Our dealers keep meeting packing halls with several short-run lines, where nobody wants a palletizer bolted to one line for good. I'd like us to build a palletizing robot arm on its own pedestal that a forklift can carry to the next line. It must handle 50 kg cartons. We'd make about 200 a year. The dealers install and service it, so motors, bearings and seals should be catalogue sizes they can order themselves.

It should place 8 full-weight cartons a minute through a quarter turn, at up to 1.8 m from the turning axis. Stacks go to 2.0 m above the floor. Pallets are 150 mm high and stand on the floor, and the lowest cartons are 200 mm tall. Cartons are closed, with flat tops of at least 300 x 450 mm, and they're packed tight, so there's no room beside them. A carton must not fall if the power goes. Some customers will fit their own tool, so give it the ISO 9409-1-100-6-M8 face.

Keep it under 1,100 kg, within 1.3 x 1.5 m on the floor with its controls (supply lines not counted), and below 3.3 m at full stretch. The forklifts have tines up to 125 x 50 mm, 1,200 mm long, that spread to 1,000 mm between centres. Once in place it can be held by four M20 floor anchors. Supply is 380 V three-phase, 50 Hz, 7 kW, and 6 bar air. The halls are indoors and full of cardboard dust, so the electrics need IP54. It always works inside a fence.

## Design

**What 50 kg asks at full reach**

I allow 16 kg for the gripper and 19 kg for the wrist, so 85 kg hangs on the arm's end. Eight cartons a minute leave 7.5 s for each. The gripper must come down to 350 mm (pallet plus lowest carton) and rise above 2.0 m.

**Links that keep the carton level**

A gantry would have to straddle conveyor and pallet, which doesn't fit on 1.3 x 1.5 m. An arm can, if its weight stays near the pedestal.

The usual arm has a motor at the elbow. Reducer and motor weigh 44 kg there, and 44 x 9.81 x 0.85 m = 370 N m more on the shoulder. So I put both arm drives on the shoulder axis. One turns the lower arm (850 mm). The other turns a 280 mm crank, whose push rod moves the tail of the forearm (1,050 mm). Two levelling rods and a triangle on the elbow keep the wrist upright without a motor.

The bars would fold flat, so the angle between the arms stays within 30° and 150°. At 150° shoulder and wrist are 1,836 mm apart. With 120 mm of offset at each end, the tool axis reaches 2,076 mm.

The shoulder stands at 1,660 mm. At 1.8 m radius the cups then work from 513 to 2,177 mm. Lowering it by 163 mm would reach the first layer, but leave only 14 mm above a 2.0 m stack, too little to lift a carton into place. I keep the top of the stack; the loss below needs another cure.

**Four drives and one spring**

- Crank: 85 x 9.81 x 1.05 = 876 N m, about 960 with the forearm's weight. A 2 kW servo gives 9.55 N m x 161 x 0.8 = 1,230.
- Shoulder: an estimated 1,360 N m with the same torque available, so it needs help. A spring of 3.2 N/mm, compressed 376 mm at 85° forward, pulls 1.2 kN on a 215 mm lever: 260 N m. That leaves 1,100. A 3 kW motor would also do, but would take the four motors to 7.75 kW, past the supply.
- Waist: 9.55 x 140 x 0.8 = 1,070 N m, against an estimated 990 rms. The reducer allows 2,940 at peak and 3,920 of tilting moment; I estimate 2,750. It is hollow, so cables and air pass up the axis.
- Tool: a 600 x 400 carton has 2.2 kg m². Reaching 250°/s in 0.3 s takes 32 N m; the drive gives 98.

Each motor has a brake. The shoulder's holds 16 x 161 = 2,580 N m, the crank's 3,220.

**Pivots that carry the peak**

With the arms at 30°, the crank's lever is 140 mm, and 3,690 N m puts 26 kN in the push rod. Its 42 x 4 tube sees 55 MPa. Pairs of 6205 ball bearings serve the levelling rods and balancer, but would be overloaded here, so each push rod eye has a full-complement roller bearing with 65 kN static capacity. Elbow and wrist run on taper rollers, 30210 and 30207, set by shims.

**Iron near the waist, aluminium beyond the elbow**

Turret, lower arm and crank are ductile iron; forearm, triangle and wrist housing are A356. An iron forearm of the same shape would weigh about 40 kg more, and 40 x 9.81 x 0.85 = 330 N m would overload the shoulder. At 200 a year, sand casting gives hollow links from simple patterns. It asks for draft (mostly 1.5°), core openings and machined seats. Gears are hobbed and case-hardened 16MnCr5. Pivot pins are turned 42CrMo4. Rods are tube with welded eyes.

**Gripping from above**

Tight packing rules out side clamps. 54 bellows cups of 42 N hold 2,268 N, within 270 x 408 mm. With friction 0.5 and 6 m/s² sideways, 50 kg needs 490 + 600 = 1,090 N, a factor of 2.1. The corner cups have less to spare: 34 N of their 42 with the carton's middle 200 mm below. Taller cartons need a slower swing.

That limit sets the swing: 70°/s with 0.5 s ramps turns 90° in 1.8 s and stays at 5.9 m/s² at full reach. The waist's 120°/s are for the way back and lighter cartons.

The air valve is open without current and the vent valve shut, so a power cut keeps the vacuum as long as there is air. If the air fails, a 20 l receiver runs the ejectors for 3.9 s, from 6 to 4 bar. It isn't shown that a carton can be set down in that time, so its size stays open.

**A pedestal for forks and anchors**

Plate and hollow section, cut by laser or saw and welded, suit this volume. The base plate is 25 mm thick on four foot pads. Four screwed pockets, 144 x 84 mm inside and 980 mm between centres, take the tines. A welded pad under each anchor hole, shimmed to the floor, keeps the anchors from bending the plate. The 350 mm square riser sees under 3 MPa from the tilting moment, even with the arm over a corner.

The control box hangs behind the pedestal. Its door closes on foam and carries a filter fan.

**Stops, cables and hoses**

Polyurethane buffers catch the arms just past their limits. A sleeved steel pin stops the waist at 168°; a crash at full speed bends it, and it is then renewed.

The harness climbs through a 60 mm bore at the waist. Wrist lines run in a braid, clipped on both sides of shoulder and elbow, so the free lengths only bend. Air and gripper leads pass down through the hollow wrist.

**Assembly and service**

The pedestal is welded and painted, then takes waist plate, reducer and turret. The crank slides into the lower arm, both go between the turret's ears, and the two reducers enter from outside. Forearm, rods and balancer follow. Wrist and gripper are built on the bench.

All arm cables part at one connector in the pedestal. Two lifting eyes carry the 415 kg arm. Someone will lift the whole robot by them, 980 kg, and M12 eyes bear only 340 kg each. So they are M20, 1,200 kg each straight up and 860 kg at 45°, on 42 mm bosses, and their rings stand in line, because the slings lean toward each other. An M6 screw in the balancer's nipple hole jacks its piston, so its pins come out unloaded. Gauge pins restore the zeros.

**Check against the brief**

- Payload 50 kg: met by the drives' ratings; the load estimates are to be tested.
- 8 cartons a minute: the model's moves add up to 6.7 s, leaving 0.8 s to grip and release, but they place at 1.43 m. Those to the lowest and highest layers at 1.8 m have to be worked out. To be tested.
- Radius 1.8 m: met, 2,076 mm at most.
- Stack 2.0 m: met. At 1.8 m the cups rise only 177 mm above it, less than the height of the lowest carton, so the top layer must start with the far row.
- First layer at 350 mm: missed at full radius and close to the pedestal. It is reached from 0.89 to 1.57 m; at 1.8 m the pallet needs a stand of about 165 mm. Closer in, the forearm's limit raises the lowest point. Pallets stand on the floor, so the lower arm must lean further than 85°; the angle, buffers, balancer and rear levelling rod have to be worked out. The nearest row belongs at 0.89 m or beyond.
- Carton tops 300 x 450: met, the gripper's plate is 280 x 420 mm.
- Power cut: the carton is held by design while the air supply lasts; to be tested. If the cut stops the compressor too, the receiver lasts only seconds. After that, or if the air tube bursts, check valves keep tight cartons, but a porous one only for a moment: missed in that case. On a power cut a battery must drive the arm, and the receiver last, until the carton is set down; both have to be sized. The isolator must cut the battery off too, and a gate lock must hold without current while a carton hangs; the interface board's eight outputs are taken, so the lock's circuit has to be worked out as well.
- Tool face: met on bolt circle, pilot, pin hole and rim. The rim is the standard's 125 mm; a wider one would leave tools only the pilot to centre on.
- Mass: met, 980 kg as drawn; the battery and a larger receiver must add less than 120.
- Floor space: met, 1,140 x 1,301 mm.
- Height: met, 2,968 mm under the controller's limit, about 3,130 at the buffers.
- Forks: the pockets fit the tines; tipping while carried is to be tested.
- Anchors: met, four 22 mm holes for M20.
- Supply: motors and 24 V supply add up to 6.99 kW before losses, so all at full power would pass 7 kW. The controller must cap that; the draw is to be measured, with the battery charging. The ejectors are rated at 6 bar, so the cups' pull must be checked at the pressure that reaches them.
- IP54: to be tested. Motors, isolator, base connector, battery box and braking resistor have no rating in the model yet, and must be ordered to IP54.
- Catalogue sizes: met for motors, bearings, shaft seals, O-rings and the gripper's sealing cord. Foam gaskets in the gripper would have to be cut to shape, so O-rings lie round its check valves and lid screws, and a 4 mm cord from the roll runs round the cup plate's rim. They are to be tested for leaks.

Some short cut and cast edges still need dressing by hand before paint.

The model that follows doesn't have these changes yet, and they hold up its release: battery and receiver, gate lock, the lower arm's lean.

design.py (build123d, millimetres) builds the pieces and their assembly, and ends with product, the parts list, where each made piece names the folder of its shop programs. Part 1 of 6:

FILE: design.py
"""Four-axis palletizing robot, 50 kg, on a pedestal that a forklift moves.

The arm points to -y. Links are built with x across and z along them, and are tipped about x into place.
"""
import functools
import math

from build123d import *


# ---------------------------------------------------------------- skeleton
SHOULDER_Y, SHOULDER_Z = -120, 1660
ARM, FOREARM, CRANK = 850, 1050, 280
ARM_LEAN, FOREARM_DROP = -15, 24
REAR_OFFSET = (330, 160)  # rear levelling rod, behind and above shoulder and elbow
UPPER_OFFSET = (-220, 198)  # upper levelling rod, from elbow and wrist pivot
ROD_X, BALANCER_X, BALANCER_UP = -135, 150, 218
TOOL_OUT, WRIST_DROP = 120, 63  # from the wrist pivot to the tool axis and to the housing's underside
DRAFT = 1.5
EDGE_BREAK, CAST_BREAK, HAND_WAY = 0.4, 1, 300  # chamfers on the cut edges that a hand meets, on plate and on castings; the girth of an opening that it passes

# ---------------------------------------------------------------- base and pedestal
BASE_W, BASE_D, BASE_T, BASE_CORNER, BASE_Y = 880, 1000, 25, 50, 20
PAD_D, PAD_H, PAD_STUD, PAD_PITCH = 80, 15, 24, (796, 820)  # foot pads, levelled with shims before the anchors are drawn tight
DECK = PAD_H + BASE_T
ANCHOR_D, ANCHOR_PITCH = 22, (780, 300)
ANCHOR_PAD_D = 70  # welded under each anchor hole and shimmed like the foot pads, so that the anchor clamps the plate to the floor
POCKET_W, POCKET_H, POCKET_L, POCKET_WALL, POCKET_R = 160, 100, 160, 8, 14
POCKET_X, POCKET_Y, FOOT_T, FOOT_IN, FOOT_GUSSET = 490, 410, 15, 110, (100, 84, 10)
FOOT_HOLES = [(x, y) for x in (-165, -120) for y in (-40, 40)]  # M12, from the pocket's middle
PED_W, PED_D, PED_TOP, PED_WALL, PED_ROOF = 690, 600, 960, 3, 20
PED_H = PED_TOP - DECK
POST, POST_WALL, POST_R, POST_REAR = 80, 6, 12, 40  # frame inside the walls
GUSSET, GUSSET_T = 160, 10
PANEL_W, PANEL_H, PANEL_Z, PANEL_R, PANEL_GAP = 486, 784, 485, 3, 3
PANEL_SCREWS, PANEL_OPENING = (460, 724), (PANEL_W + 2 * PANEL_GAP, PANEL_H + 2 * PANEL_GAP)
STRIP_W, STRIP_T, STRIP_X = 40, 6, 236  # behind the panel's edges
PULL_W, PULL_H, PULL_X, PULL_Z, PULL_CUT = 110, 42, 168, 598, (96, 32)
HATCH, HATCH_T, HATCH_Y, HATCH_Z, HATCH_PITCH, HATCH_OPEN = 160, 2, -85, 246, 140, 116
REAR_FLANGE, REAR_SCREW_IN, REAR_SCREW_Z = 34, 15, (342, 616, 890)
RISER, RISER_WALL, RISER_R, RISER_TOP, RISER_FLANGE, RISER_WAY = 350, 10, 20, 1228, 24, 200
# The flange is welded on from both sides while the riser's foot is open: a fillet of 8 inside, and a butt weld in this bevel outside, ground flush. With 9.6 of throat the seam
# bears 7 MPa by a corner screw at 3920 N m and 13 MPa at a stop. The welds are left out
RISER_BEVEL = 4
ROOF_HOLE, ROOF_HOLE_D = (205, 150), 36
GLAND_HOLE, REAR_GLANDS = 32.5, [(215, 172), (215, 120), (215, 68), (-215, 120)]  # x, z
VALVE_AT, AIR_PITCH = (40, 470), 140
RECEIVER_AT, RECEIVER, RECEIVER_FOOT, RECEIVER_SCREWS = (-105, -75), (250, 510), (310, 5), (286, 4, 8, 45)  # diameter and height; its foot flange; the far hatch opens on its drain cock
CONNECTOR_AT, CONNECTOR, CONNECTOR_PITCH = (165, 450), (120, 90, 60, 76), 140  # the arm unplugs here: length, width, heights of housing and hood
RESISTOR_AT, RESISTOR, RESISTOR_PITCH, RESISTOR_WAY = (295, 620), (96, 230, 48, 40), 256, 14  # in its guard behind the near rear corner: width, height, depth, slope
WALL_BAR = (40, 20, 2, 4, 660)  # hollow section behind the control box's screws: width, height, wall, corner, length
WELD_NUTS = {4: (9, 3.5, 6), 5: (10, 4, 7), 6: (11, 5, 8)}  # DIN 929: flats, height, hole
NUT_HOLE = {d: size[2] for d, size in WELD_NUTS.items()}

# ---------------------------------------------------------------- control box
BOX_W, BOX_D, BOX_H, BOX_T, BOX_Z, BOX_LIP = 450, 380, 870, 2, 260, 26
RAIL, RAIL_T, RAIL_L, BOX_SCREWS = 40, 20, 640, (340, 560, 0, 610)
BOX_Y = BASE_Y + PED_D / 2 + RAIL_T
BOX_GLANDS = [(160, 500), (160, 570), (160, 640), (-160, 640)]  # x, y
DOOR_GAP, DOOR_FLANGE, DOOR_SEAL, DOOR_OPENS = 4, 18, (20, 6), 120  # the cover is a door that laps over the box, on a foam seal
DOOR_Z, LOCK_X, LOCK_CAM, HINGE_D, HINGE_L = (415, 975), 176, (35, 14, 3), 12, 30  # hinges on the far side, locks on the near one
BACKPLATE, BACKPLATE_Z, BACKPLATE_GAP, BACKPLATE_SCREWS = (390, 800, 5), 695, 12, (364, 680, 0, 740)
BACKPLATE_Y = BOX_Y + BOX_T + BACKPLATE_GAP + BACKPLATE[2]
TOWER_AT, TOWER_D, TOWER_POLE, TOWER_STEP = (186, 672), 45, 132, 37
ISOLATOR_AT, STOP_BUTTON_AT, RELEASE_AT, RELEASE = (560, 660), (-90, 840), (60, 840), (150, 70)
VENT_Z, VENT, VENT_CUT = (400, 1010), 204, 177  # filter fan below, outlet filter above
# The pendant and the gate station travel in a tray on the door; at work both are outside the fence, on their 10 m cables
TRAY, TRAY_Z, PENDANT, PENDANT_X, STATION, STATION_X = (340, 76, 60, 36), 540, (230, 170, 56), -48, (72, 140, 60), 126  # the tray's width, depth, back and lip
FIELD_SOCKETS, PENDANT_SOCKET = [(-80, 670), (-160, 570), (-30, 670), (20, 670)], (-90, 610)  # in the floor: the conveyor's carton sensor, the air's pressure switch, the fence's gate switch, the gate station
SERVICE_AT = (520, 700)  # the air's service unit, outside on the far side: y, z
# width, height, depth and places (x, z) on the backplate; each has a screw tab above and below
UNITS = {"Arm drive": ((85, 190, 185), [(-140, 725), (-42, 725), (56, 725)]), "Wrist drive": ((55, 170, 170), [(145, 725)]), "Controller": ((150, 120, 60), [(-100, 1005)]),
         "Power supply": ((60, 125, 115), [(30, 1005)]), "Mains filter": ((60, 110, 70), [(130, 525)])}
DIN_L, DIN_Z = 300, 400
DIN_UNITS = {"Breaker": ((54, 82, 70), [-105]), "Contactor": ((45, 78, 88), [-54, -7]), "Safety relay": ((45, 99, 112), [40]), "Terminal block": ((60, 52, 44), [95])}
BOARD, BOARD_AT, BOARD_PITCH, BOARD_GAP = (176, 90, 1.6), (-75, 530), (166, 80), 10
BOARD_ROW, BOARD_INLET, BOARD_SAFETY, BOARD_SENSOR, BOARD_LINK, HEADER_TOP = 36, -71, -56, 56, 10, 11  # headers along the long edges
BOARD_OUTLETS = [12 * k - 42 for k in range(8)]  # four brakes, air valve, three lamps

# ---------------------------------------------------------------- waist
PLATE, PLATE_T, PLATE_PITCH, PLATE_DOWEL = 340, 18, 296, (158, 80)
PLATE_TOP = RISER_TOP + PLATE_T
TURRET_Z = 1328
WAIST_RATIO, WAIST_MODULE, WAIST_TEETH, WAIST_MOTOR_ANGLE = 35, 2, (28, 112), 130
WAIST_CENTRES = WAIST_MODULE * sum(WAIST_TEETH) / 2
BOWL_R, BOWL_H, BOWL_WALL, BOWL_FLOOR, BOWL_TAIL_R = 205, 138, 13, 28, 114
GEAR_ROOM, GEAR_SEAT, COVER_T, COVER_R = (120, 38), 52, 12, (146, 64)
EAR_R, EAR_IN, EAR_OUT, EAR_SEAT, EAR_RECESS = 165, 160, 240, 190, 286
EAR_Z = SHOULDER_Z - TURRET_Z
LEG = [(30, 140, 182, -78, 74, 16), (70, 150, 197, -116, 90, 18), (140, 160, 216, -176, 98, 20), (250, 163, 233, -254, 80, 18), (EAR_Z, 163, 236, -280, 38, 14)]  # z, x0, x1, y0, y1, corner
LEG_WINDOW = [(-45, 160, 22), (15, 166, 24)]
SIDE_PAD_X, SIDE_PAD, SIDE_STRIPS, SIDE_STRIP_Z, SIDE_STRIP_T = 210, (-55, 90, 10, 134), (-33, 67), (35, 85), 5
SIDE_PAD_HOLES = [(y, z) for y in SIDE_STRIPS for z in SIDE_STRIP_Z]
EYE_BOLT = (218, -47, 510)
BATTERY_X, BATTERY_Y, BATTERY_Z, BATTERY_PITCH = 95, 212, 104, 100

# ---------------------------------------------------------------- shoulder, lower arm, crank
ARM_RATIO, OUTPUT_X = 161, 112
CHEEK_R, CHEEK_FAR, CHEEK_NEAR, CHEEK_BOSS = 120, (-112, -82), (70, 110), (150, -66)
ARM_ROWS = [(-10, 104, -112, 110, 22), (120, 103, -119, 102, 24), (260, 91, -117, 76, 24), (420, 82, -112, 58, 24), (630, 77, -105, 52, 24),
            (665, 66, -101, 52, 22), (710, 45, -92, 53, 16), (780, 42, -72, 55, 14), (ARM, 41, -54, 54, 12)]  # z, half width, front, rear, corner
ARM_ROOM = [(-20, 64, -100, 92, 16), (130, 68, -109, 90, 16), (210, 82, -108, 75, 16), (290, 79, -107, 62, 16), (420, 73, -103, 49, 16), (620, 68, -96, 43, 16),
            (660, 56, -91, 43, 14), (705, 36, -82, 44, 10), (770, 31, -62, 44, 10)]
HEAD_R, HEAD_W = 62, 46
GUARD_RING = (190, 20, 12)  # outside, wall, thickness
ARCH_TOP, SLOT_TOP, SLOT_W = 55, 304, 66
ARM_WINDOW = (22, 712, 790)  # radius, centres along the arm
CRANK_X, CRANK_HUB, CRANK_END, JOURNAL, JOURNAL_X = (25, 60), 82, 38, 150, 88

# ---------------------------------------------------------------- forearm, triangle, wrist
FOREARM_ROWS = [(-150, 80, 36, 166, 11), (0, 81, 30, 198, 11), (190, 80, 40, 211, 11), (350, 71, 42, 194, 11), (490, 61, 20, 156, 11), (660, 52, -6, 107, 11),
                (850, 44, -30, 69, 11), (980, 40, -40, 49, 11), (FOREARM, 39, -40, 40, 11)]  # z, half width, bottom, top, corner
FOREARM_WALL, FOREARM_ROOM = 10, (-132, 1005)
FORK_IN, FORK_OUT, FORK_R = 50, 84, 66
FORK_SLOT = (-120, 215, 24)  # the opening in the underside: rear end, round front end, rear corners
FORK_BRIDGE = (67, 10, 76)  # underside, thickness, length; it ties the ears over the lower arm's head, against the taper bearings' thrust
FORK_WEB, BRIDGE_FILLET = 10, 4  # the bridge's web, up to the roof
TAIL_W, TAIL_GAP, TAIL_R = 56, 27, 46
TIP_R, TIP_W = 46, 42
HARNESS_HOLE, HARNESS_CLAMPS = [(112, 226, 23), (98, 286, 23)], [(108, 140), (42, 775)]  # y, z on the near side
TRIANGLE_X, TRIANGLE_HUB, TRIANGLE_BAR = (-191, -164), (52, -108), 42
WRIST_W, WRIST_FRONT, WRIST_WALL, WRIST_RIM, WRIST_EAR = 78, -103, 8, 118, (46, 52)  # from the tool axis and the underside
WRIST_SEAT, WRIST_ROOM = 47, (35, 19.5, 33)  # motor seat; gear room's radii and depth
WRIST_RATIO, WRIST_MODULE, WRIST_TEETH = 27, 1, (33, 63)
WRIST_CENTRES = WRIST_MODULE * sum(WRIST_TEETH) / 2
WRIST_STRIPS, HOOD_SCREWS, WRIST_PLUG = (-30, 30), [(-45, 104), (-5, 104)], (-59, 66)
HORN_T, HORN_RIBS, HORN_RIB = 16, [((-88, 222), (-48, 124)), ((-67, 236), (1, 124))], (4, 9)  # ends in y, z; half width and height
HORN_SWEEP = (226, 42, 190)  # the front wall rises to the lug: its top, the x where it leaves the rim, its radius

# ---------------------------------------------------------------- wrist harness
# A braid holds its four lines together from the turret on, and four lined clips hold the braid, one on each side of shoulder and elbow. Outside the forearm it runs in a sleeve.
BRAID_D, SLEEVE_D = 20, 28
CLIP_W, BRAID_CLIP, SLEEVE_CLIP = 15, (BRAID_D, 3, 2, 18.5), (SLEEVE_D, 1.5, 1.5, 22)  # P-clips: bore, wall, foot, from the screw to the bore
WRIST_CLIP_DIP, WRIST_CLIP_LIFT = 5, 8  # the wrist's clip points forward, so many degrees below level, on a spacer that keeps the sleeve off the cap's screws
CLIP_X, ARM_CLIP_Z, CLIP_LUG = -18, 200, 16  # the braid passes the shoulder beside the crank, to a lug in the lower arm
WINDOW_CLIP, HOLE_CLIP = ((-7, -66, 785), 20), ((70, 103, 280), 25, 40)  # the braid's place in the arm's window and in the forearm's hole; degrees forward, and down and outward
BRACKET_T, BRACKET_FOOT, BRACKET_WAY, BRACKET_SCREWS = 3, (120, 78), 56, [(-50, 0), (50, 0)]  # over the cable tube
BRACKET_LEG, BRACKET_KNEE, BRACKET_LEAN, BRACKET_CLIP = (-48, -4, 78), -46, 15, 66  # from and to x, length; y of the bend; degrees forward; the clip along the leg
TUBE_LIP, BUSH_SEAT = 12, (66, 9)  # the cable tube's head, and its counterbore for the bush

# ---------------------------------------------------------------- end stops and zero gauges
# Waist: at 168 degrees each way a block under the turret's tail meets the sleeved pin on the waist plate. The pin bears the drive's 2940 N m unbent;
# from full speed with 50 kg (1160 J) it bends over 25 mm at about 50 kN, and is then drawn by its thread and renewed.
STOP_R, STOP_PIN, STOP_PIN_FOOT, STOP_SLEEVE_D = 178, (30, 54), (28, 22), 44  # diameter and height above the plate; in the riser's flange
STOP_BLOCK_R, STOP_BLOCK, STOP_NOSE, STOP_SCREWS, STOP_DOWEL = 186, (40, 100, 26), (32, 45), [(0, -38), (0, 38)], (16, 40)
STOP_BOSS = (32, 34)  # in the bowl, over the block's screws: width and height
# Arms: polyurethane buffers, met 1.5 to 3 degrees past the controller's limits. Each long one takes 330 J in 20 mm, a short one 250 J in 15 mm, a stout one on the near ear 515 J in 20 mm.
# From full speed with 50 kg, rotor and weight counted, the shoulder brings 420 J to its forward stop and the crank 460 J to its dog's.
BUFFER_D, EAR_BUFFER_D, BUFFER_L, TAIL_BUFFER_L, BUFFER_STUD = 40, 50, 40, 30, 18
STOP_LUG = (156, 126, 168, 22)  # on the lower arm's near side: out to x, from and to along the arm, degrees that it spans
LEAN_STOPS, DROP_STOP = (86.5, -41.5), 101.5  # where the lug and the crank's dog meet the buffers on the near ear
EAR_BUFFER_X, LEAN_BUFFER_R, DOG_BUFFER_R = 134, 148, 164
DOG, DOG_ANGLE, DOG_FINGER = (143, 185, 60, 14), 264.5, (8, 58, (-34, 0, 46))  # its radii and its thickness at root and tip; from the crank; back, boss and root of the finger that carries it
DOG_SWING = -26  # the forearm's drop with the post's buffer crushed; the front abutment is sloped to clear the dog there
ABUTMENT_X = (112, 180)
ABUTMENTS = [[(0, 4, -21, 4), (0, 4, 21, 4), (0, 46, -8, 6), (0, 46, -48, 6)], [(2, 4, -42, 4), (2, 4, 21, 4), (1, 4, 21, 4), (1, 4, -21, 4)]]  # corners: buffer, behind its seat, outward, radius
CRANK_POST, CRANK_POST_H = (42.5, 134), 87  # on the gear cover, under the crank's end when the forearm is 21.5 degrees up
FOLD_STOP, FOLD_BUFFERS, SHELF = 27, (200, 245), (18, 22, 176, 290)  # the crank's flank meets two on a shelf in the lower arm: its edge, thickness and ends
TAIL_BUFFERS, TAIL_RIB = (43, 54, 605), (28, 20)  # at 153 degrees the forearm's tail meets two on the lower arm's back, over a cross rib
# Zero: a gauge pin through the near ear enters the upright arm's lug and the level crank; a gauge lies against the waist's two pins, or enters both holes at the wrist.
GAUGE_D, GAUGE_DEPTH, GAUGE_R, WRIST_GAUGE = 8, 15, 151, (6, 8, 25)  # diameter, depth and height at the wrist
ZERO_PIN_R, ZERO_PIN_ANGLE, ZERO_PIN_L, ZERO_PIN_OUT = 163, 40, 40, 25

# ---------------------------------------------------------------- rod eyes and pins (z = 0 is the eye's middle, the head lies toward +z)
EYE_R, EYE_W, EYE_NECK, EYE_LIP = 35, 44, 42, 44
LUG_FACE, LUG_T, LUG_R = 60, 35, 34
PIN_D, PIN_HEAD, PIN_HEAD_T, PIN_CIRCLE = 32, 58, 8, 46
ROD_D, ROD_WALL, ROD_ROOT_FACE, EYE_SPIGOT = 42, 4, 1, (33.6, 8)  # tubes are bevelled and butt-welded through, the push rod on spigots
CLEAR = {3: 3.4, 4: 4.5, 5: 5.5, 6: 6.6, 8: 9, 10: 11, 12: 13.5, 16: 17.5}
PITCH = {3: 0.5, 4: 0.7, 5: 0.8, 6: 1, 8: 1.25, 10: 1.5, 12: 1.75, 16: 2, 20: 2.5, 24: 3}

# ---------------------------------------------------------------- bought units: catalogue sizes
# cycloidal reducers: flange diameter and thickness, body, screws (circle, count, thread, first angle) of case and carrier, carrier's pilot
WAIST_RV = dict(flange=310, flange_t=12, body=256, case=(282, 16, 10, 11.25), carrier=(185, 12, 12, 15), pilot=140, input=(120, 76), wheel=(104, 6, 6, 0))
ARM_RV = dict(flange=280, flange_t=20, body=240, case=(260, 12, 12, 15), carrier=(120, 12, 12, 15), pilot=80, mouth=200)
WRIST_RV = dict(flange=145, flange_t=14, body=116, case=(130, 8, 6, 22.5), carrier=(82, 6, 8, 15), pilot=56, input=(50, 23), wheel=(42, 4, 3, 45), ring=(108, 8, 4, 0), spigot=100)
# servo motors: frame, pilot, screw circle and thread, flange, body and encoder lengths, shaft diameter and length, collar, key, end screw; how far the angled plugs stand out, and their way
SHOULDER_MOTOR = dict(frame=130, pilot=110, circle=145, screw=8, flange=14, body=160, cap=(72, 30), shaft=(22, 42), collar=8, key=(6, 6, 25), end=8, plugs=(113, 90), outlet=(-1, 0, 0))
WAIST_MOTOR = SHOULDER_MOTOR | dict(outlet=(1, 0, 0))
CRANK_MOTOR = dict(frame=180, pilot=114.3, circle=200, screw=12, flange=20, body=160, cap=(100, 34), shaft=(35, 65), collar=12, key=(10, 8, 32), end=8, plugs=(156, 124), outlet=(0.6, 0, -0.8))
WRIST_MOTOR = dict(frame=80, pilot=70, circle=90, screw=6, flange=8, body=108, cap=(56, 20), shaft=(19, 32), collar=10, key=(6, 6, 14), end=6, plugs=(53, 39), outlet=(1, 0, 0))
ADAPTER_T, CRANK_ADAPTER, SEAL_DEPTH, ADAPTER_THREAD = 16, 92, 21, {8: 14, 12: 23}  # the far adapter is its flange alone
# ball bearings (bore, outside, width); taper roller bearings (bore, outside, width, inner ring, outer ring, roller, rollers, angle, lean, apex, distance)
EYE_BEARING, TRIANGLE_BEARING, CRANK_BEARING, CRANK_BALL = (25, 52, 15), (35, 72, 17), (150, 190, 20), 11
PUSH_BEARING, PUSH_LIP = (25, 47, 30), 41  # the push rod's roller bearings: 65 kN at rest, against 26 kN at the drive's peak
ELBOW_BEARING = (50, 90, 21.75, 20, 17, 9.4, 20, 15.996, 14.12, -127.99, 143.474)
WRIST_BEARING = (35, 72, 18.25, 17, 15, 8.7, 17, 13.856, 11.931, -117.359, 129.395)
EYE_CLIP, PUSH_CLIP, TRIANGLE_CLIP = (2, 55, 2.15), (1.75, 49.5, 1.85), (2.5, 75, 2.65)  # DIN 472: thickness, groove diameter and width
PIN_CLIP = (1.2, 23.9, 1.3)  # DIN 471
ELBOW_SEAT, WRIST_PIVOT_SEAT, COLLAR_T, SHAFT_GROOVE, SET_SCREW = (52, 60), (38, 44), 4, (1, 14), (12, 25)  # bore and collar of each shaft; the groove that its set screw bears in
ELBOW_CAP, WRIST_CAP, CAP_T, SPACER = (120, 105), (98, 86), 8, 8  # flange, screw circle
SLIP, PRESS, RING_PRESS = 0.03, 0.03, 0.012  # off a shaft that is pushed in; on one that is pressed in; on one ground to m5 for a small bearing
CRANK_SEAT = CRANK_BEARING[1] + 0.08  # F7: the outer ring floats, since crank and lower arm are each located by their reducer; the inner ring's fit takes 0.025 of its C3 play of 0.046 to 0.091
FLOAT = 0.2  # on the circled bore for a reducer's case, which finds its place before its screws are drawn tight
SHIM = 0.5  # under each bearing cap; picked from 0.1 to 1 to set the taper bearings
WAIST_WHEEL, WAIST_WHEEL_Z, WRIST_WHEEL, WRIST_WHEEL_Z, BACKLASH = (18, 3), 31, (10, 2), 15, 0.05  # width and recess; backlash a module
WAIST_TUBE, WRIST_TUBE = (70, 60, 156), (20, 16, 112)  # outside, bore, length
WAIST_SEAL, MOTOR_SEAL, ELBOW_SEAL, WRIST_SEAL = (70, 90, 10), (50, 72, 8), (45, 62, 8), (20, 35, 7)

# ---------------------------------------------------------------- balancer: z runs from the elbow toward the turret's lug
CAN_D, CAN_WALL, CAN_TOP, CAN_END, CAN_SPIGOT, CAN_SCREWS = 89, 3.2, 54, 566, 16, 6
LINER, CAN_NIPPLE = (82, 2), (32, 0)  # piston and spring run greased in a plastic liner; an M6 screw in the nipple's place jacks the piston, to free the pins
LINER_PLAY = 3  # end room, into which the acetal grows when warm
BALANCER_ROD, PISTON_Z, PISTON_T, PISTON_L = 20, 91, 8, 24
STOP_TUBE = (26, 2.5, 174)  # outside, wall, length; it keeps the spring off solid, and is reached only when the shoulder's buffer is crushed by 26, past its rated 20
# 3.2 N/mm, 480 to 1220 N: 280 to 700 MPa over the whole range, and a stroke of 300 MPa in a usual cycle; the spring maker's shot-peening is left out of its steps
SPRING_WIRE, SPRING_D, SPRING_COILS, SPRING_FREE = 7, 75, 24, 610
SPRING_L = CAN_END - CAN_SPIGOT - PISTON_Z - PISTON_T

# ---------------------------------------------------------------- tool flange (ISO 9409-1-100-6-M8) and gripper; z = 0 under the wrist housing
FLANGE_D, FLANGE_T, FLANGE_Z, FLANGE_PILOT, FLANGE_SCREWS, FLANGE_PIN = 125, 18, -83, 63, (100, 6, 8, 30), 8
HUB_D, HUB_T, COLUMN_D, COLUMN_WALL, POST_L = 125, 12, 80, 10, 170
HUB_NECK, COLUMN_WINDOW = 20, (36, 30)  # the butt weld lies below the screw heads; a finger reaches the air fitting from the far side
COLUMN_L = POST_L - HUB_NECK
RIB, SOLE, SOLE_SCREWS = (120, 8, 26, 8), (126, 170, 10), (92, 140)
SOLE_Z = FLANGE_Z - HUB_T - POST_L - SOLE[2]
EJECTOR, EJECTOR_VOID, EJECTOR_FEED, END_T, END_SCREWS = (128, 240, 34), 16, 8, 8, (110, 16)
# The feed is plugged at both ends, and a cross hole leads it to each cartridge between two O-rings, so no cap sees pressure. The seats are stepped, and no ring is pushed over a port's edge;
# the step's 72 mm2 hold each cartridge against the feed cap with 43 N.
EJECTOR_CROSS, PLUG_L, RING_CORD, RING_GROOVE = 50, 8, 2.5, (2, 3.3)  # y of the cross hole; the grooves' depth and width
EJECTOR_SEATS = [(24, 43, 64), (22, -14, 36), (20, -50, -24)]  # reamed diameter, y of its end and of its O-ring
CHECK_VALVE, VENT_VALVE = (15, 10, 18, 1.8), (30, 40)  # insert in each vacuum port: diameter, length, flange and its thickness; the coil of the valve that lets go
SILENCER = (16, 4)  # width and thickness of the porous pad in the exhaust cap
SEAL_GAP = 2  # above and below the manifold's lid, kept by washers; O-rings lie round the check valves above, and round the lid screws' washers below
CORD, CORD_SEAT, CORD_IN, CORD_BEND = 4, (4.4, 1.2), 6, 20  # sealing cord: diameter, its groove's width and depth, middle from the cup plate's rim, radius at the corners
GAP_WASHERS = {6: (6.4, 12, SEAL_GAP), 8: (8.4, 16, SEAL_GAP)}
CUP_PLATE, LID_T, CHANNEL = (280, 420, 20), 12, (12, 8)
LID_Z = SOLE_Z - EJECTOR[2] - SEAL_GAP - LID_T
CUP_PLATE_Z = LID_Z - SEAL_GAP - CUP_PLATE[2]
# 54 cups of 42 N hold 2268 N. The controller keeps a 50 kg carton under 6 m/s2 sideways, stops included: 70 degrees/s at full reach. With friction 0.5 that asks 1090 N, a factor of 2.1,
# and 34 N of a corner cup with the carton's middle 200 below. The waist's full speed is for the way back and for cartons up to 30 kg.
CUP_PITCH, CUP_COLUMNS, CUP_ROWS, CUP_D, CUP_H, CUP_STEM = 46, 6, 9, 40, 31, 12
CUP_X = [(k - (CUP_COLUMNS - 1) / 2) * CUP_PITCH for k in range(CUP_COLUMNS)]
CUP_Y = [(k - (CUP_ROWS - 1) / 2) * CUP_PITCH for k in range(CUP_ROWS)]
LID_SCREWS = [(x * CUP_PITCH, y) for x, y in ((-2, -190), (0, -190), (2, -190), (2, -70), (2, 70), (2, 190), (0, 190), (-2, 190), (-2, 70), (-2, -70))]
VACUUM_PORTS, SWITCH_AT, VENT_AT, SWITCH_H = [(s * CUP_PITCH / 2, 0) for s in (-1, 1)], (84, -CUP_PITCH / 2), (-92, -CUP_PITCH / 2), 92
G_EIGHTH, G_QUARTER = (9.73, 0.907), (13.16, 1.337)  # pipe threads


# ================================================================ helpers
def polar(r, angle, x=0.0, y=0.0):
    return (x + r * math.cos(math.radians(angle)), y + r * math.sin(math.radians(angle)))


def circle_of(diameter, count, first=0.0, x=0.0, y=0.0):
    return [polar(diameter / 2, first + 360 * k / count, x, y) for k in range(count)]


def pattern(screws, x=0.0, y=0.0):
    """The places of (circle, count, thread, first angle)."""
    return circle_of(screws[0], screws[1], screws[3], x, y)


def four(w, h, x=0.0, y=0.0):
    return [(x + a * w / 2, y + b * h / 2) for a, b in ((1, 1), (-1, 1), (-1, -1), (1, -1))]


def belt_points(discs, grow=0.0):
    """Where a belt meets and leaves each disc (x, y, r), counter-clockwise; a negative r is a hollow corner."""
    discs = [(x, y, r + grow) for x, y, r in discs]
    normals = []
    for (x0, y0, r0), (x1, y1, r1) in zip(discs, discs[1:] + discs[:1]):
        normals.append(math.atan2(y1 - y0, x1 - x0) - math.acos((r0 - r1) / math.hypot(x1 - x0, y1 - y0)))
    arcs = []
    for (x, y, r), a, b in zip(discs, normals[-1:] + normals[:-1], normals):
        turn = (b - a) % math.tau if r > 0 else -((a - b) % math.tau)
        arcs.append([(x + r * math.cos(t), y + r * math.sin(t)) for t in (a, a + turn / 2, a + turn)] + [r, turn])
    return arcs


def belt(discs, grow=0.0):
    """The face inside that belt."""
    arcs, edges = belt_points(discs, grow), []
    for arc, following in zip(arcs, arcs[1:] + arcs[:1]):
        edges += [Edge.make_three_point_arc(*arc[:3]), Edge.make_line(arc[2], following[0])]
    return Face(Wire(edges))


def oblong(x0, x1, y0, y1, r):
    return [(x1 - r, y0 + r, r), (x1 - r, y1 - r, r), (x0 + r, y1 - r, r), (x0 + r, y0 + r, r)]


def across(x):
    """The plane at that x; sketches on it read (y, z)."""
    return Plane.YZ.offset(x)


def facing(y):
    """The plane at that y; sketches on it read (x, z), and its normal is -y."""
    return Plane.XZ.offset(-y)


def prism(discs, plane, length, edge=0.0, draft=0.0, near_edge=0.0):
    """A belt outline drawn out from a plane, with draft and a rounded far and near edge."""
    way = plane.z_dir * math.copysign(1, length)
    with BuildPart(mode=Mode.PRIVATE) as p:
        extrude(plane * belt(discs), amount=abs(length), dir=way, taper=draft)
        if edge:
            fillet(max(p.faces(), key=lambda f: f.center().dot(way)).edges(), edge)
        if near_edge:
            fillet(min(p.faces(), key=lambda f: f.center().dot(way)).edges(), near_edge)
    return p.part


def rod(d, start, way, length):
    return Solid.make_cylinder(d / 2, length, Plane(start, z_dir=way))


def turned(profile, plane=Plane.XY):
    """The solid of a profile [(diameter, z), ...] about the plane's normal."""
    face = Face(Wire.make_polygon([(d / 2, 0, z) for d, z in profile]))
    return plane * Solid.revolve(face, 360, Axis.Z)


def turn(profile):
    """Revolves that profile about z, in the part at hand."""
    revolve(Face(Wire.make_polygon([(d / 2, 0, z) for d, z in profile])), axis=Axis.Z)


def block(x0, x1, y0, y1, z0, z1):
    return Solid.make_box(x1 - x0, y1 - y0, z1 - z0, Plane((x0, y0, z0)))


def holes(places, d):
    """Round faces, to be taken from a sketch."""
    return [Pos(*p) * Face(Wire.make_circle(d / 2)) for p in places]


def dowel_slot(dowels, d):
    """The second dowel sits in a short slot that points to the first."""
    (x0, y0), (x, y) = dowels
    return [(*polar(1, math.degrees(math.atan2(y - y0, x - x0)) + a, x, y), d / 2) for a in (0, 180)]


def drill(plane, places, d, depth, point=False):
    """Holes from a plane into the piece, against the plane's normal."""
    tip = 0.18 * d if point else 0
    add([turned([(0, 0), (d, 0), (d, -depth), (0, -depth - tip)], plane.shift_origin(plane.from_local_coords(p))) for p in places], mode=Mode.SUBTRACT)


def tap(plane, places, d, depth):
    """Blind threads, with the tap drill's run-on and point."""
    core, end = d - PITCH[d], depth + 3 * PITCH[d]
    shape = [(0, 0), (d, 0), (d, -depth), (core, -depth), (core, -end), (0, -end - 0.18 * core)]
    add([turned(shape, plane.shift_origin(plane.from_local_coords(p))) for p in places], mode=Mode.SUBTRACT)


def break_edges(part):
    """Chamfers the outline, and the openings that a hand passes, on the top and the underside of the part at hand."""
    faces = part.faces().filter_by(Axis.Z).sort_by(Axis.Z)
    chamfer([edge for face in (faces[0], faces[-1]) for wire in face.wires() if wire.length > HAND_WAY for edge in wire.edges()], EDGE_BREAK)


def turn_over(plane):
    """The same plane seen from behind; (u, v) on it reads (-u, v)."""
    return Plane(plane.origin, x_dir=-plane.x_dir, z_dir=-plane.z_dir)


def side(x, y=0.0, z=0.0, out=None):
    """A face at that x, centred on (y, z), that looks outward."""
    plane = Plane((x, y, z), x_dir=(0, 1, 0), z_dir=(1, 0, 0))
    return plane if (out or x) > 0 else turn_over(plane)


def level(z, x=0.0, y=0.0, out=1):
    return Plane((x, y, z), x_dir=(1, 0, 0), z_dir=(0, 0, out))


def row_at(rows, z):
    """The row at z, on curves through the given rows that never overshoot."""
    rates = [[(v - u) / (b[0] - a[0]) for u, v in zip(a, b)] for a, b in zip(rows, rows[1:])]
    slopes = [rates[0], *([2 * p * q / (p + q) if p * q > 0 else 0 for p, q in zip(a, b)] for a, b in zip(rates, rates[1:])), rates[-1]]
    k = max([0] + [i for i in range(len(rows) - 1) if rows[i][0] <= z])
    h = rows[k + 1][0] - rows[k][0]
    t = (z - rows[k][0]) / h
    return [(1 + 2 * t) * (1 - t) ** 2 * a + t * (1 - t) ** 2 * h * p + t * t * (3 - 2 * t) * b + t * t * (t - 1) * h * q
            for a, b, p, q in zip(rows[k], rows[k + 1], slopes[k], slopes[k + 1])]


def lofted(rows, section, count, span=None):
    z0, z1 = span or (rows[0][0], rows[-1][0])
    steps = [row_at(rows, z0 + (z1 - z0) * k / (count - 1)) for k in range(count)]
    return Solid.make_loft([Pos(0, 0, z) * belt(section(*rest)).outer_wire() for z, *rest in steps])


def faceted(w, y0, y1, r, draft=0):
    """A section with round corners at the rear and a facet on each in front; with draft, its sides lean in from y = 0."""
    lean, edge = math.tan(math.radians(draft)), r / 4
    front, rear = w - edge + (y0 + edge + r) * lean, w - r - (y1 - r) * lean
    half = [(front - r, y0 + edge, edge), (front, y0 + edge + r, edge), *([(w - r, 0, r)] if draft else []), (rear, y1 - r, r)]
    return half + [(-x, y, radius) for x, y, radius in half[::-1]]


def parted_on_x(w, y0, y1, r):
    """A section whose top and bottom fall away from x = 0."""
    fall = (w - r) * math.tan(math.radians(DRAFT))
    return [(w - r, y0 + r + fall, r), (w - r, y1 - r - fall, r), (0, y1 - r, r), (r - w, y1 - r - fall, r), (r - w, y0 + r + fall, r), (0, y0 + r, r)]


def barrel(r, x0, x1, y=0.0, z=0.0, edges=(3, 3), parting=None):
    """A round boss along x with rounded ends, and with draft if it is parted across its axis."""
    fall = [0, 0] if parting is None else [abs(x - parting) * math.tan(math.radians(DRAFT)) for x in (x0, x1)]
    middle = [(2 * r, parting)] if parting is not None and x0 < parting < x1 else []
    shape = turned([(0, x0), (2 * (r - fall[0]), x0), *middle, (2 * (r - fall[1]), x1), (0, x1)], side(0, y, z, 1))
    for x, edge in zip((x0, x1), edges):
        if edge:
            shape = shape.fillet(edge, [e for e in shape.edges().filter_by(GeomType.CIRCLE) if abs(e.arc_center.X - x) < 1e-6])
    return shape


def pin_seat(plane, depth=LUG_T + 5):
    """The bore and the four threads of a rod pin."""
    add(turned([(0, 0), (PIN_D + 1, 0), (PIN_D, -0.5), (PIN_D, -depth), (0, -depth)], plane), mode=Mode.SUBTRACT)
    tap(plane, circle_of(PIN_CIRCLE, 4, 45), 6, 14)


def bore(plane, d, depth, lead=0.5):
    """A fitting bore with its lead-in."""
    add(turned([(0, 0), (d + 2 * lead, 0), (d, -lead), (d, -depth), (0, -depth)], plane), mode=Mode.SUBTRACT)


def shaft_seat(plane, seat, depth):
    """The bore of a pivot shaft, and the recess that its collar stops in."""
    bore(plane, seat[1] + 1, COLLAR_T, 0.3)
    bore(plane.offset(-COLLAR_T), seat[0], depth)


WAIST_MOTOR_AT = polar(WAIST_CENTRES, WAIST_MOTOR_ANGLE)
STOP_PIN_AT, ZERO_PIN_AT = polar(STOP_R, WAIST_MOTOR_ANGLE + 180), polar(ZERO_PIN_R, ZERO_PIN_ANGLE)
STOP_BLOCK_SEAT = Plane(Rot(0, 0, WAIST_MOTOR_ANGLE) * Pos(STOP_BLOCK_R, 0, 0) * Rot(180, 0, 0))
LUG_GAUGE, CRANK_GAUGE = polar(GAUGE_R, 90 + STOP_LUG[3] / 2), polar(GAUGE_R, 0)
# the planes that buffers stand on, on the turret and on the lower arm
EAR_AXIS = Pos(0, SHOULDER_Y, EAR_Z)
EAR_STOPS = [(LEAN_STOPS[0] + STOP_LUG[3], 1, LEAN_BUFFER_R), (LEAN_STOPS[1], -1, LEAN_BUFFER_R), (DROP_STOP - 90 + DOG_ANGLE, 1, DOG_BUFFER_R)]  # forward of upright, way of the blow, radius
EAR_SEATS = [Plane(EAR_AXIS * Rot(angle, 0, 0) * Pos(EAR_BUFFER_X, -way * BUFFER_L, r) * Rot(-90 * way, 0, 0)) for angle, way, r in EAR_STOPS]
CRANK_PARTING = CRANK_X[1] - 3
DOG_BACK = Rot(DOG_ANGLE, 0, 0) * Plane((CRANK_PARTING, DOG[2], DOG_BUFFER_R), z_dir=(DOG[2] - DOG[3], STOP_LUG[0] - CRANK_PARTING, 0)).location
FOLDED, SHELF_Y = Rot(-FOLD_STOP - math.degrees(math.asin((CRANK_HUB + 2 - CRANK_END) / CRANK)), 0, 0), -CRANK_HUB - 2 - BUFFER_L
FOLD_SEATS = [Plane(FOLDED * Pos(sum(CRANK_X) / 2, SHELF_Y, z) * Rot(-90, 0, 0)) for z in FOLD_BUFFERS]
TAIL_SEATS = [Plane((hand * TAIL_BUFFERS[0], *TAIL_BUFFERS[1:]), z_dir=(0, 1, 0)) for hand in (1, -1)]
ELBOW_SET_SCREW, WRIST_SET_SCREW = Plane((0, HEAD_R, ARM), z_dir=(0, 1, 0)), Plane((0, -TIP_R, FOREARM), z_dir=(0, -1, 0))
COVER_SCREWS = [polar(133, WAIST_MOTOR_ANGLE + a) for a in (48, 92, 136, 176, 212, 272, 320)]  # clear of the rear abutment above
COVER_DOWELS = [polar(133, WAIST_MOTOR_ANGLE + a) for a in (114, 296)]


def clip_seat(middle, clip=BRAID_CLIP):
    """The face under a P-clip's screw, from the frame of its bore."""
    d, wall, _, offset = clip
    return Plane(middle * Pos(-offset, 0, -d / 2 - wall))


BRACKET_Z = GEAR_SEAT + COVER_T + TUBE_LIP
# on the bracket, in the lower arm, in its window and in the forearm's hole; the braid runs along y
CLIP_BORES = [Pos(CLIP_X, BRACKET_KNEE, BRACKET_T / 2) * Rot(BRACKET_LEAN - 90, 0, 0) * Pos(0, -BRACKET_CLIP, (BRACKET_T + BRAID_D) / 2 + BRAID_CLIP[1]), Pos(CLIP_X, 0, ARM_CLIP_Z) * Rot(-90, 0, 0),
              Pos(WINDOW_CLIP[0]) * Rot(90 + WINDOW_CLIP[1], 0, 180), Pos(HOLE_CLIP[0]) * Rot(*HOLE_CLIP[1:], 0) * across(0).location]
BRACKET_SEAT, LUG_SEAT, WINDOW_SEAT, HOLE_SEAT = (clip_seat(middle) for middle in CLIP_BORES)
HOLE_RAMP = HOLE_SEAT * block(-14, 38, -9, 40, -14, 0)


def egg(r, tail):
    """Round the waist axis and round the waist motor."""
    return [(0, 0, r), (*WAIST_MOTOR_AT, tail)]


# ================================================================ castings; *_raw is the shape before machining
# Where bosses, lugs and walls meet, the pattern maker wipes in fillets of R5; they are drawn sharp
def leg(hand, wall=0):
    """One of the turret's legs; with a wall, the pocket on its inner side."""
    def section(x0, x1, y0, y1, r):
        x0, x1 = (x0 - 30 * bool(wall), x1 - wall)
        return oblong(*sorted((hand * x0, hand * x1)), y0 + 1.3 * wall, y1 - wall, max(r - wall / 2, 8))
    return lofted(LEG, section, 9, (GEAR_SEAT + 12, 240) if wall else None)


def abutment(corners):
    """A block on the near ear's inner face, behind its buffers."""
    discs = []
    for k, back, outward, radius in corners:
        angle, way, r = EAR_STOPS[k]
        discs.append((*polar(BUFFER_L + back, angle + 90 + 90 * way, *polar(r + outward, angle + 90, SHOULDER_Y, EAR_Z)), radius))
    return prism(discs, across(ABUTMENT_X[1]), ABUTMENT_X[0] - ABUTMENT_X[1], 1)


@functools.cache
def turret_skin():
    """Bowl, legs, ears, lugs and pads as one solid. The origin is on the waist axis, under the bowl."""
    lug_y, lug_z = SHOULDER_Y + REAR_OFFSET[0], EAR_Z + REAR_OFFSET[1]
    y0, y1, z0, z1 = SIDE_PAD
    with BuildPart(mode=Mode.PRIVATE) as p:
        add(prism(egg(BOWL_R + 2, BOWL_TAIL_R + 2), level(BOWL_H), -BOWL_H, 0, DRAFT))
        for hand in (1, -1):
            add(leg(hand))
            add(barrel(EAR_R, *sorted((hand * EAR_IN, hand * EAR_OUT)), SHOULDER_Y, EAR_Z, (5, 8)[::hand]))
            lug = [(SHOULDER_Y, EAR_Z + BALANCER_UP, LUG_R), (SHOULDER_Y - 40, EAR_Z + 135, 12), (SHOULDER_Y + 40, EAR_Z + 135, 12)]
            add(prism(lug, across(hand * (BALANCER_X + LUG_FACE)), -hand * LUG_T, 4, near_edge=2))
            add(prism(oblong(y0, y1, z0, z1, 14), across(hand * 150), hand * (SIDE_PAD_X - SIDE_STRIP_T - 150), 4))
            add([prism([(y, z, 14) for z in SIDE_STRIP_Z], across(hand * 190), hand * (SIDE_PAD_X - 190), 3) for y in SIDE_STRIPS])
            add(rod(42, (hand * EYE_BOLT[0], *EYE_BOLT[1:]), (0, 0, -1), 50))
        lug = [(lug_y, lug_z, LUG_R), (SHOULDER_Y + 70, EAR_Z + 112, 14), (SHOULDER_Y + 130, EAR_Z - 50, 14)]
        add(prism(lug, across(ROD_X - LUG_FACE), LUG_T - 2, 4, near_edge=2))  # for the rear levelling rod
        front, rear = (abutment(corners) for corners in ABUTMENTS)
        add([front.split(Plane(EAR_AXIS * Rot(DOG_SWING - 90, 0, 0) * DOG_BACK).offset(3)), rear])
        add(prism(oblong(BATTERY_X - 62, BATTERY_X + 62, BATTERY_Z - 16, BATTERY_Z + 16, 10), facing(110), 110 - BATTERY_Y, 3))
    return p.part


@functools.cache
def turret_raw():
    with BuildPart(mode=Mode.PRIVATE) as p:
        add(turret_skin())
        with BuildPart(mode=Mode.SUBTRACT):
            add(prism(egg(BOWL_R - BOWL_WALL, BOWL_TAIL_R - BOWL_WALL), level(BOWL_H + 12), -(BOWL_H + 12 - BOWL_FLOOR + 12), 8, 1))
            add([block(EAR_IN + 4, 300, -300, 300, 0, 200), block(-300, -EAR_IN - 4, -300, 100, 0, 200)], mode=Mode.SUBTRACT)
            for hand in (1, -1):
                add(leg(hand, BOWL_WALL + 2))
                add(prism(LEG_WINDOW, across(hand * 150), hand * 100))
            for hand in (1, -1):
                add(barrel(EAR_R + 1, *sorted((hand * 100, hand * 260)), SHOULDER_Y, EAR_Z, (0, 0)), mode=Mode.SUBTRACT)
            add(prism(egg(*COVER_R), level(GEAR_SEAT), -GEAR_SEAT, 0, -3), mode=Mode.SUBTRACT)  # the gear room's wall
            add(prism([(*at, STOP_BOSS[0] / 2) for at in STOP_SCREWS], STOP_BLOCK_SEAT, -STOP_BOSS[1], 3, 3), mode=Mode.SUBTRACT)
        add(prism(egg(*GEAR_ROOM), level(GEAR_SEAT + 1), BOWL_FLOOR - GEAR_SEAT - 1, 3), mode=Mode.SUBTRACT)
        for hand in (1, -1):
            add(rod(EAR_RECESS, (hand * EAR_SEAT, SHOULDER_Y, EAR_Z), (hand, 0, 0), 60), mode=Mode.SUBTRACT)
        add(rod(ARM_RV["body"] + FLOAT, (-EAR_OUT, SHOULDER_Y, EAR_Z), (1, 0, 0), 2 * EAR_OUT), mode=Mode.SUBTRACT)
    return p.part


@functools.cache
def make_turret():
    with BuildPart() as p:
        add(turret_raw())
        chamfer(p.faces().filter_by(Axis.Z).sort_by(Axis.Z)[0].outer_wire().edges(), CAST_BREAK)
        bore(level(0, out=-1), WAIST_RV["pilot"], BOWL_FLOOR)
        tap(STOP_BLOCK_SEAT, STOP_SCREWS, 12, 20)
        drill(STOP_BLOCK_SEAT, [(0, 0)], STOP_DOWEL[0], STOP_DOWEL[1] / 2 + 1, True)
        drill(level(BOWL_FLOOR), [ZERO_PIN_AT], GAUGE_D, BOWL_FLOOR)
        drill(side(EAR_OUT, SHOULDER_Y, EAR_Z), [LUG_GAUGE, CRANK_GAUGE], GAUGE_D, EAR_OUT - EAR_IN)
        for seat in EAR_SEATS:
            tap(seat, [(0, 0)], 8, BUFFER_STUD + 2)
        drill(level(BOWL_FLOOR), pattern(WAIST_RV["carrier"]), CLEAR[12], BOWL_FLOOR)
        drill(level(BOWL_FLOOR), pattern(WAIST_RV["carrier"]), 20, 13)
        drill(level(BOWL_FLOOR), [WAIST_MOTOR_AT], 66, 19)  # room for the pinion's end
        tap(level(GEAR_SEAT), COVER_SCREWS, 8, 16)
        drill(level(GEAR_SEAT), COVER_DOWELS, 8, 14, True)
        for hand in (1, -1):
            seat = side(hand * EAR_SEAT, SHOULDER_Y, EAR_Z)
            bore(seat, ARM_RV["body"] + FLOAT, 2, 1)
            bore(seat.offset(EAR_OUT - EAR_SEAT), EAR_RECESS, 2, CAST_BREAK)
            tap(seat, pattern(ARM_RV["case"]), 12, 18)
            pin_seat(side(hand * (BALANCER_X + LUG_FACE), SHOULDER_Y, EAR_Z + BALANCER_UP))
            tap(side(hand * SIDE_PAD_X), [(hand * y, z) for y, z in SIDE_PAD_HOLES], 10, 12)  # for transport brackets
            tap(level(EYE_BOLT[2]), [(hand * EYE_BOLT[0], EYE_BOLT[1])], 20, 30)
        pin_seat(side(ROD_X - LUG_FACE, SHOULDER_Y + REAR_OFFSET[0], EAR_Z + REAR_OFFSET[1]))
        tap(turn_over(facing(BATTERY_Y)), [(-BATTERY_X + s * BATTERY_PITCH / 2, BATTERY_Z) for s in (-1, 1)], 5, 10)
    return p.part


@functools.cache
def lower_arm_skin():
    """The origin is on the shoulder axis; +y is the rear."""
    with BuildPart(mode=Mode.PRIVATE) as p:
        add(lofted(ARM_ROWS, lambda *row: faceted(*row, DRAFT), 26))
        add(barrel(CHEEK_R, CHEEK_FAR[0], CHEEK_NEAR[1], edges=(0, 0)))
        add(barrel(HEAD_R, -HEAD_W, HEAD_W, 0, ARM, (0, 0)))
        add([turned([(0, -20), (BUFFER_D + 8, -20), (BUFFER_D + 4, 0), (0, 0)], seat) for seat in TAIL_SEATS])
        with BuildPart():  # the stop lug: both its faces point at the shoulder's axis
            add(prism(oblong(80, *STOP_LUG[:3], 6), facing(0), 90, 0, DRAFT))
            split(bisect_by=facing(0).rotated((STOP_LUG[3], 0, 0)), keep=Keep.BOTTOM)
    return p.part

@functools.cache
def lower_arm_room():
    """All that the core leaves free: the hollow, the gap between the cheeks, the crank's slot and the harness window."""
    with BuildPart(mode=Mode.PRIVATE) as p:
        add(lofted(ARM_ROOM, lambda w, y0, y1, r: faceted(w, y0, y1, r + 4), 40))
        add(prism(oblong(CHEEK_FAR[1], CHEEK_NEAR[0], -150, 12, 12), facing(150), 300))
        add(prism([(-20, -20, 40), (20, -20, 40), (28, ARCH_TOP - 16, 16), (-40, ARCH_TOP - 16, 16)], facing(-40), 110))
        add(prism(oblong(-SLOT_W, SLOT_W, -30, SLOT_TOP, 24), facing(150), 130))
        add(prism([(0, ARM_WINDOW[1], ARM_WINDOW[0]), (0, ARM_WINDOW[2], ARM_WINDOW[0])], facing(-30), 120))
        add(barrel(GUARD_RING[0] / 2 + 3, CHEEK_FAR[1], CHEEK_NEAR[0], edges=(2, 2)))  # guard ring and crank bearing come in through it
        add(barrel(CHEEK_BOSS[0] / 2, CHEEK_FAR[1] - 10, CHEEK_BOSS[1], edges=(0, 0)), mode=Mode.SUBTRACT)
        add(barrel(42, CHEEK_FAR[1] - 8, -50, edges=(6, 0)))
        add(FOLDED * block(SHELF[0], 100, SHELF_Y - SHELF[1], SHELF_Y, *SHELF[2:]), mode=Mode.SUBTRACT)
        add(block(-100, 100, TAIL_RIB[0], 100, TAIL_BUFFERS[2] - TAIL_RIB[1], TAIL_BUFFERS[2] + TAIL_RIB[1]), mode=Mode.SUBTRACT)
        add([LUG_SEAT * block(-60, 22, -CLIP_LUG / 2, CLIP_LUG / 2, -CLIP_LUG, 0), WINDOW_SEAT * block(-30, 50, -60, 11, -40, 0)], mode=Mode.SUBTRACT)  # lug and ramp for the harness clips
    return p.part


@functools.cache
def make_lower_arm():
    far, near = side(CHEEK_FAR[0]), side(CHEEK_NEAR[1])
    with BuildPart() as p:
        add(lower_arm_skin())
        add(lower_arm_room(), mode=Mode.SUBTRACT)
        bore(far, ARM_RV["pilot"], 7)
        tap(far, pattern(ARM_RV["carrier"]), 12, 30)
        drill(far, pattern(ARM_RV["carrier"]), 12 - PITCH[12], CHEEK_BOSS[1] - CHEEK_FAR[0])
        bore(near, CRANK_SEAT, CHEEK_NEAR[1] - CHEEK_NEAR[0], 1)
        shaft_seat(side(HEAD_W, 0, ARM), ELBOW_SEAT, 2 * HEAD_W)
        drill(ELBOW_SET_SCREW, [(0, 0)], SET_SCREW[0], HEAD_R)
        drill(side(STOP_LUG[0]), [LUG_GAUGE], GAUGE_D, GAUGE_DEPTH, True)
        for seat in FOLD_SEATS + TAIL_SEATS:
            drill(seat, [(0, 0)], 8, 30)
        drill(LUG_SEAT, [(0, 0)], 6, CLIP_LUG)
        tap(WINDOW_SEAT, [(0, 0)], 6, 13)
    return p.part


def crank_pocket():
    return barrel(40, DOG_FINGER[0] - 1, CRANK_X[0] + 44, edges=(0, 10), parting=DOG_FINGER[0] - 1)


@functools.cache
def crank_raw():
    """The origin is on the shoulder axis; it is parted on the arm's outer face."""
    (x0, x1), dog = CRANK_X, oblong((CRANK_PARTING - EAR_BUFFER_X) * math.tan(math.radians(DRAFT)), DOG[2], *DOG[:2], 6)
    back, boss, root = DOG_FINGER
    with BuildPart(mode=Mode.PRIVATE) as p:
        add(prism([(0, 0, CRANK_HUB + 2), (0, CRANK, CRANK_END)], across(CRANK_PARTING), x0 - CRANK_PARTING, 4, DRAFT))
        add(barrel(CRANK_HUB, CRANK_PARTING, JOURNAL_X, edges=(0, 0), parting=CRANK_PARTING))
        add(barrel(LUG_R, CRANK_PARTING, x1, 0, CRANK, (0, 0), CRANK_PARTING))
        add(Rot(DOG_ANGLE, 0, 0) * prism([root, *dog[1:3]], across(CRANK_PARTING), back - CRANK_PARTING, 3, DRAFT))
        add(barrel(boss, back, x0 + 1, edges=(2, 0), parting=x0 + 1))
        with BuildPart():  # the dog reaches under the lower arm's cheek to the near ear
            add(Rot(DOG_ANGLE, 0, 0) * prism([(dog[0][0] - 10, *dog[0][1:]), *dog[1:]], across(CRANK_PARTING), STOP_LUG[0] - CRANK_PARTING, 0, DRAFT))
            split(bisect_by=Plane(DOG_BACK), keep=Keep.BOTTOM)
        add(crank_pocket(), mode=Mode.SUBTRACT)
        add(turned([(0, x0), (PIN_D + 10, x0), (PIN_D + 6, x0 + 2), (0, x0 + 2)], side(0, 0, CRANK, 1)), mode=Mode.SUBTRACT)  # the boring tool runs out here
    return p.part


@functools.cache
def make_crank():
    with BuildPart() as p:
        add(crank_raw())
        add(turned([(0, JOURNAL_X), (JOURNAL + PRESS, JOURNAL_X), (JOURNAL + PRESS, OUTPUT_X - 1), (JOURNAL - 2, OUTPUT_X), (0, OUTPUT_X)], side(0, out=1)))
        bore(side(OUTPUT_X), ARM_RV["pilot"], 7)
        tap(side(OUTPUT_X), pattern(ARM_RV["carrier"]), 12, 30)
        pin_seat(side(CRANK_X[1], 0, CRANK))
        drill(side(CRANK_PARTING), [(0, GAUGE_R)], GAUGE_D, GAUGE_DEPTH, True)
    return p.part


def forearm_side(z):
    return row_at(FOREARM_ROWS, z)[1]


@functools.cache
def forearm_skin():
    """The origin is on the elbow axis; +y is up."""
    tail = [(0, -CRANK, TAIL_R), (70, -CRANK + 28, 40), (122, -165, 28), (122, -110, 28), (62, -110, 20)]
    ear = [(0, 0, FORK_R), (70, -62, 20), (70, 62, 20)]
    with BuildPart(mode=Mode.PRIVATE) as p:
        add(lofted(FOREARM_ROWS, parted_on_x, 24))
        for hand in (1, -1):
            add(prism(tail, across(0), hand * TAIL_W, 8, DRAFT))
            add(prism(ear, across(0), hand * (FORK_OUT - 7), 3, DRAFT))
        add(barrel(FORK_R - 3, -FORK_OUT, FORK_OUT, edges=(0, 0), parting=0))
        add(barrel(LUG_R, -LUG_FACE, LUG_FACE, 0, -CRANK, (0, 0), 0))
        add(barrel(TIP_R, -TIP_W, TIP_W, 0, FOREARM, (0, 0), 0))
        for y, z in HARNESS_CLAMPS:
            add(prism(oblong(y - 32, y + 32, z - 12, z + 12, 8), across(forearm_side(z) - 6), 10, 0, 5))
    return p.part


FORK_OPENING = [*((hand * (FORK_IN - FORK_SLOT[2]), FORK_SLOT[0] + FORK_SLOT[2], FORK_SLOT[2]) for hand in (-1, 1)), (0, FORK_SLOT[1] - FORK_IN, FORK_IN)]


def fork_bridge():
    """A tee from wall to wall, which stands on both bearing bosses; the fork's opening arches it."""
    under, t, length = FORK_BRIDGE
    with BuildPart(mode=Mode.PRIVATE) as p:
        add(prism([(0, 0, FORK_R - 3), *oblong(0, under + t, -length / 2, length / 2, 6)[:2]], across(-FORK_OUT), 2 * FORK_OUT))
        add(block(-FORK_OUT, FORK_OUT, under, row_at(FOREARM_ROWS, 0)[3], -FORK_WEB / 2, FORK_WEB / 2))
        fillet(p.edges(Select.NEW).filter_by(Axis.X), FORK_WEB / 2)
    return p.part
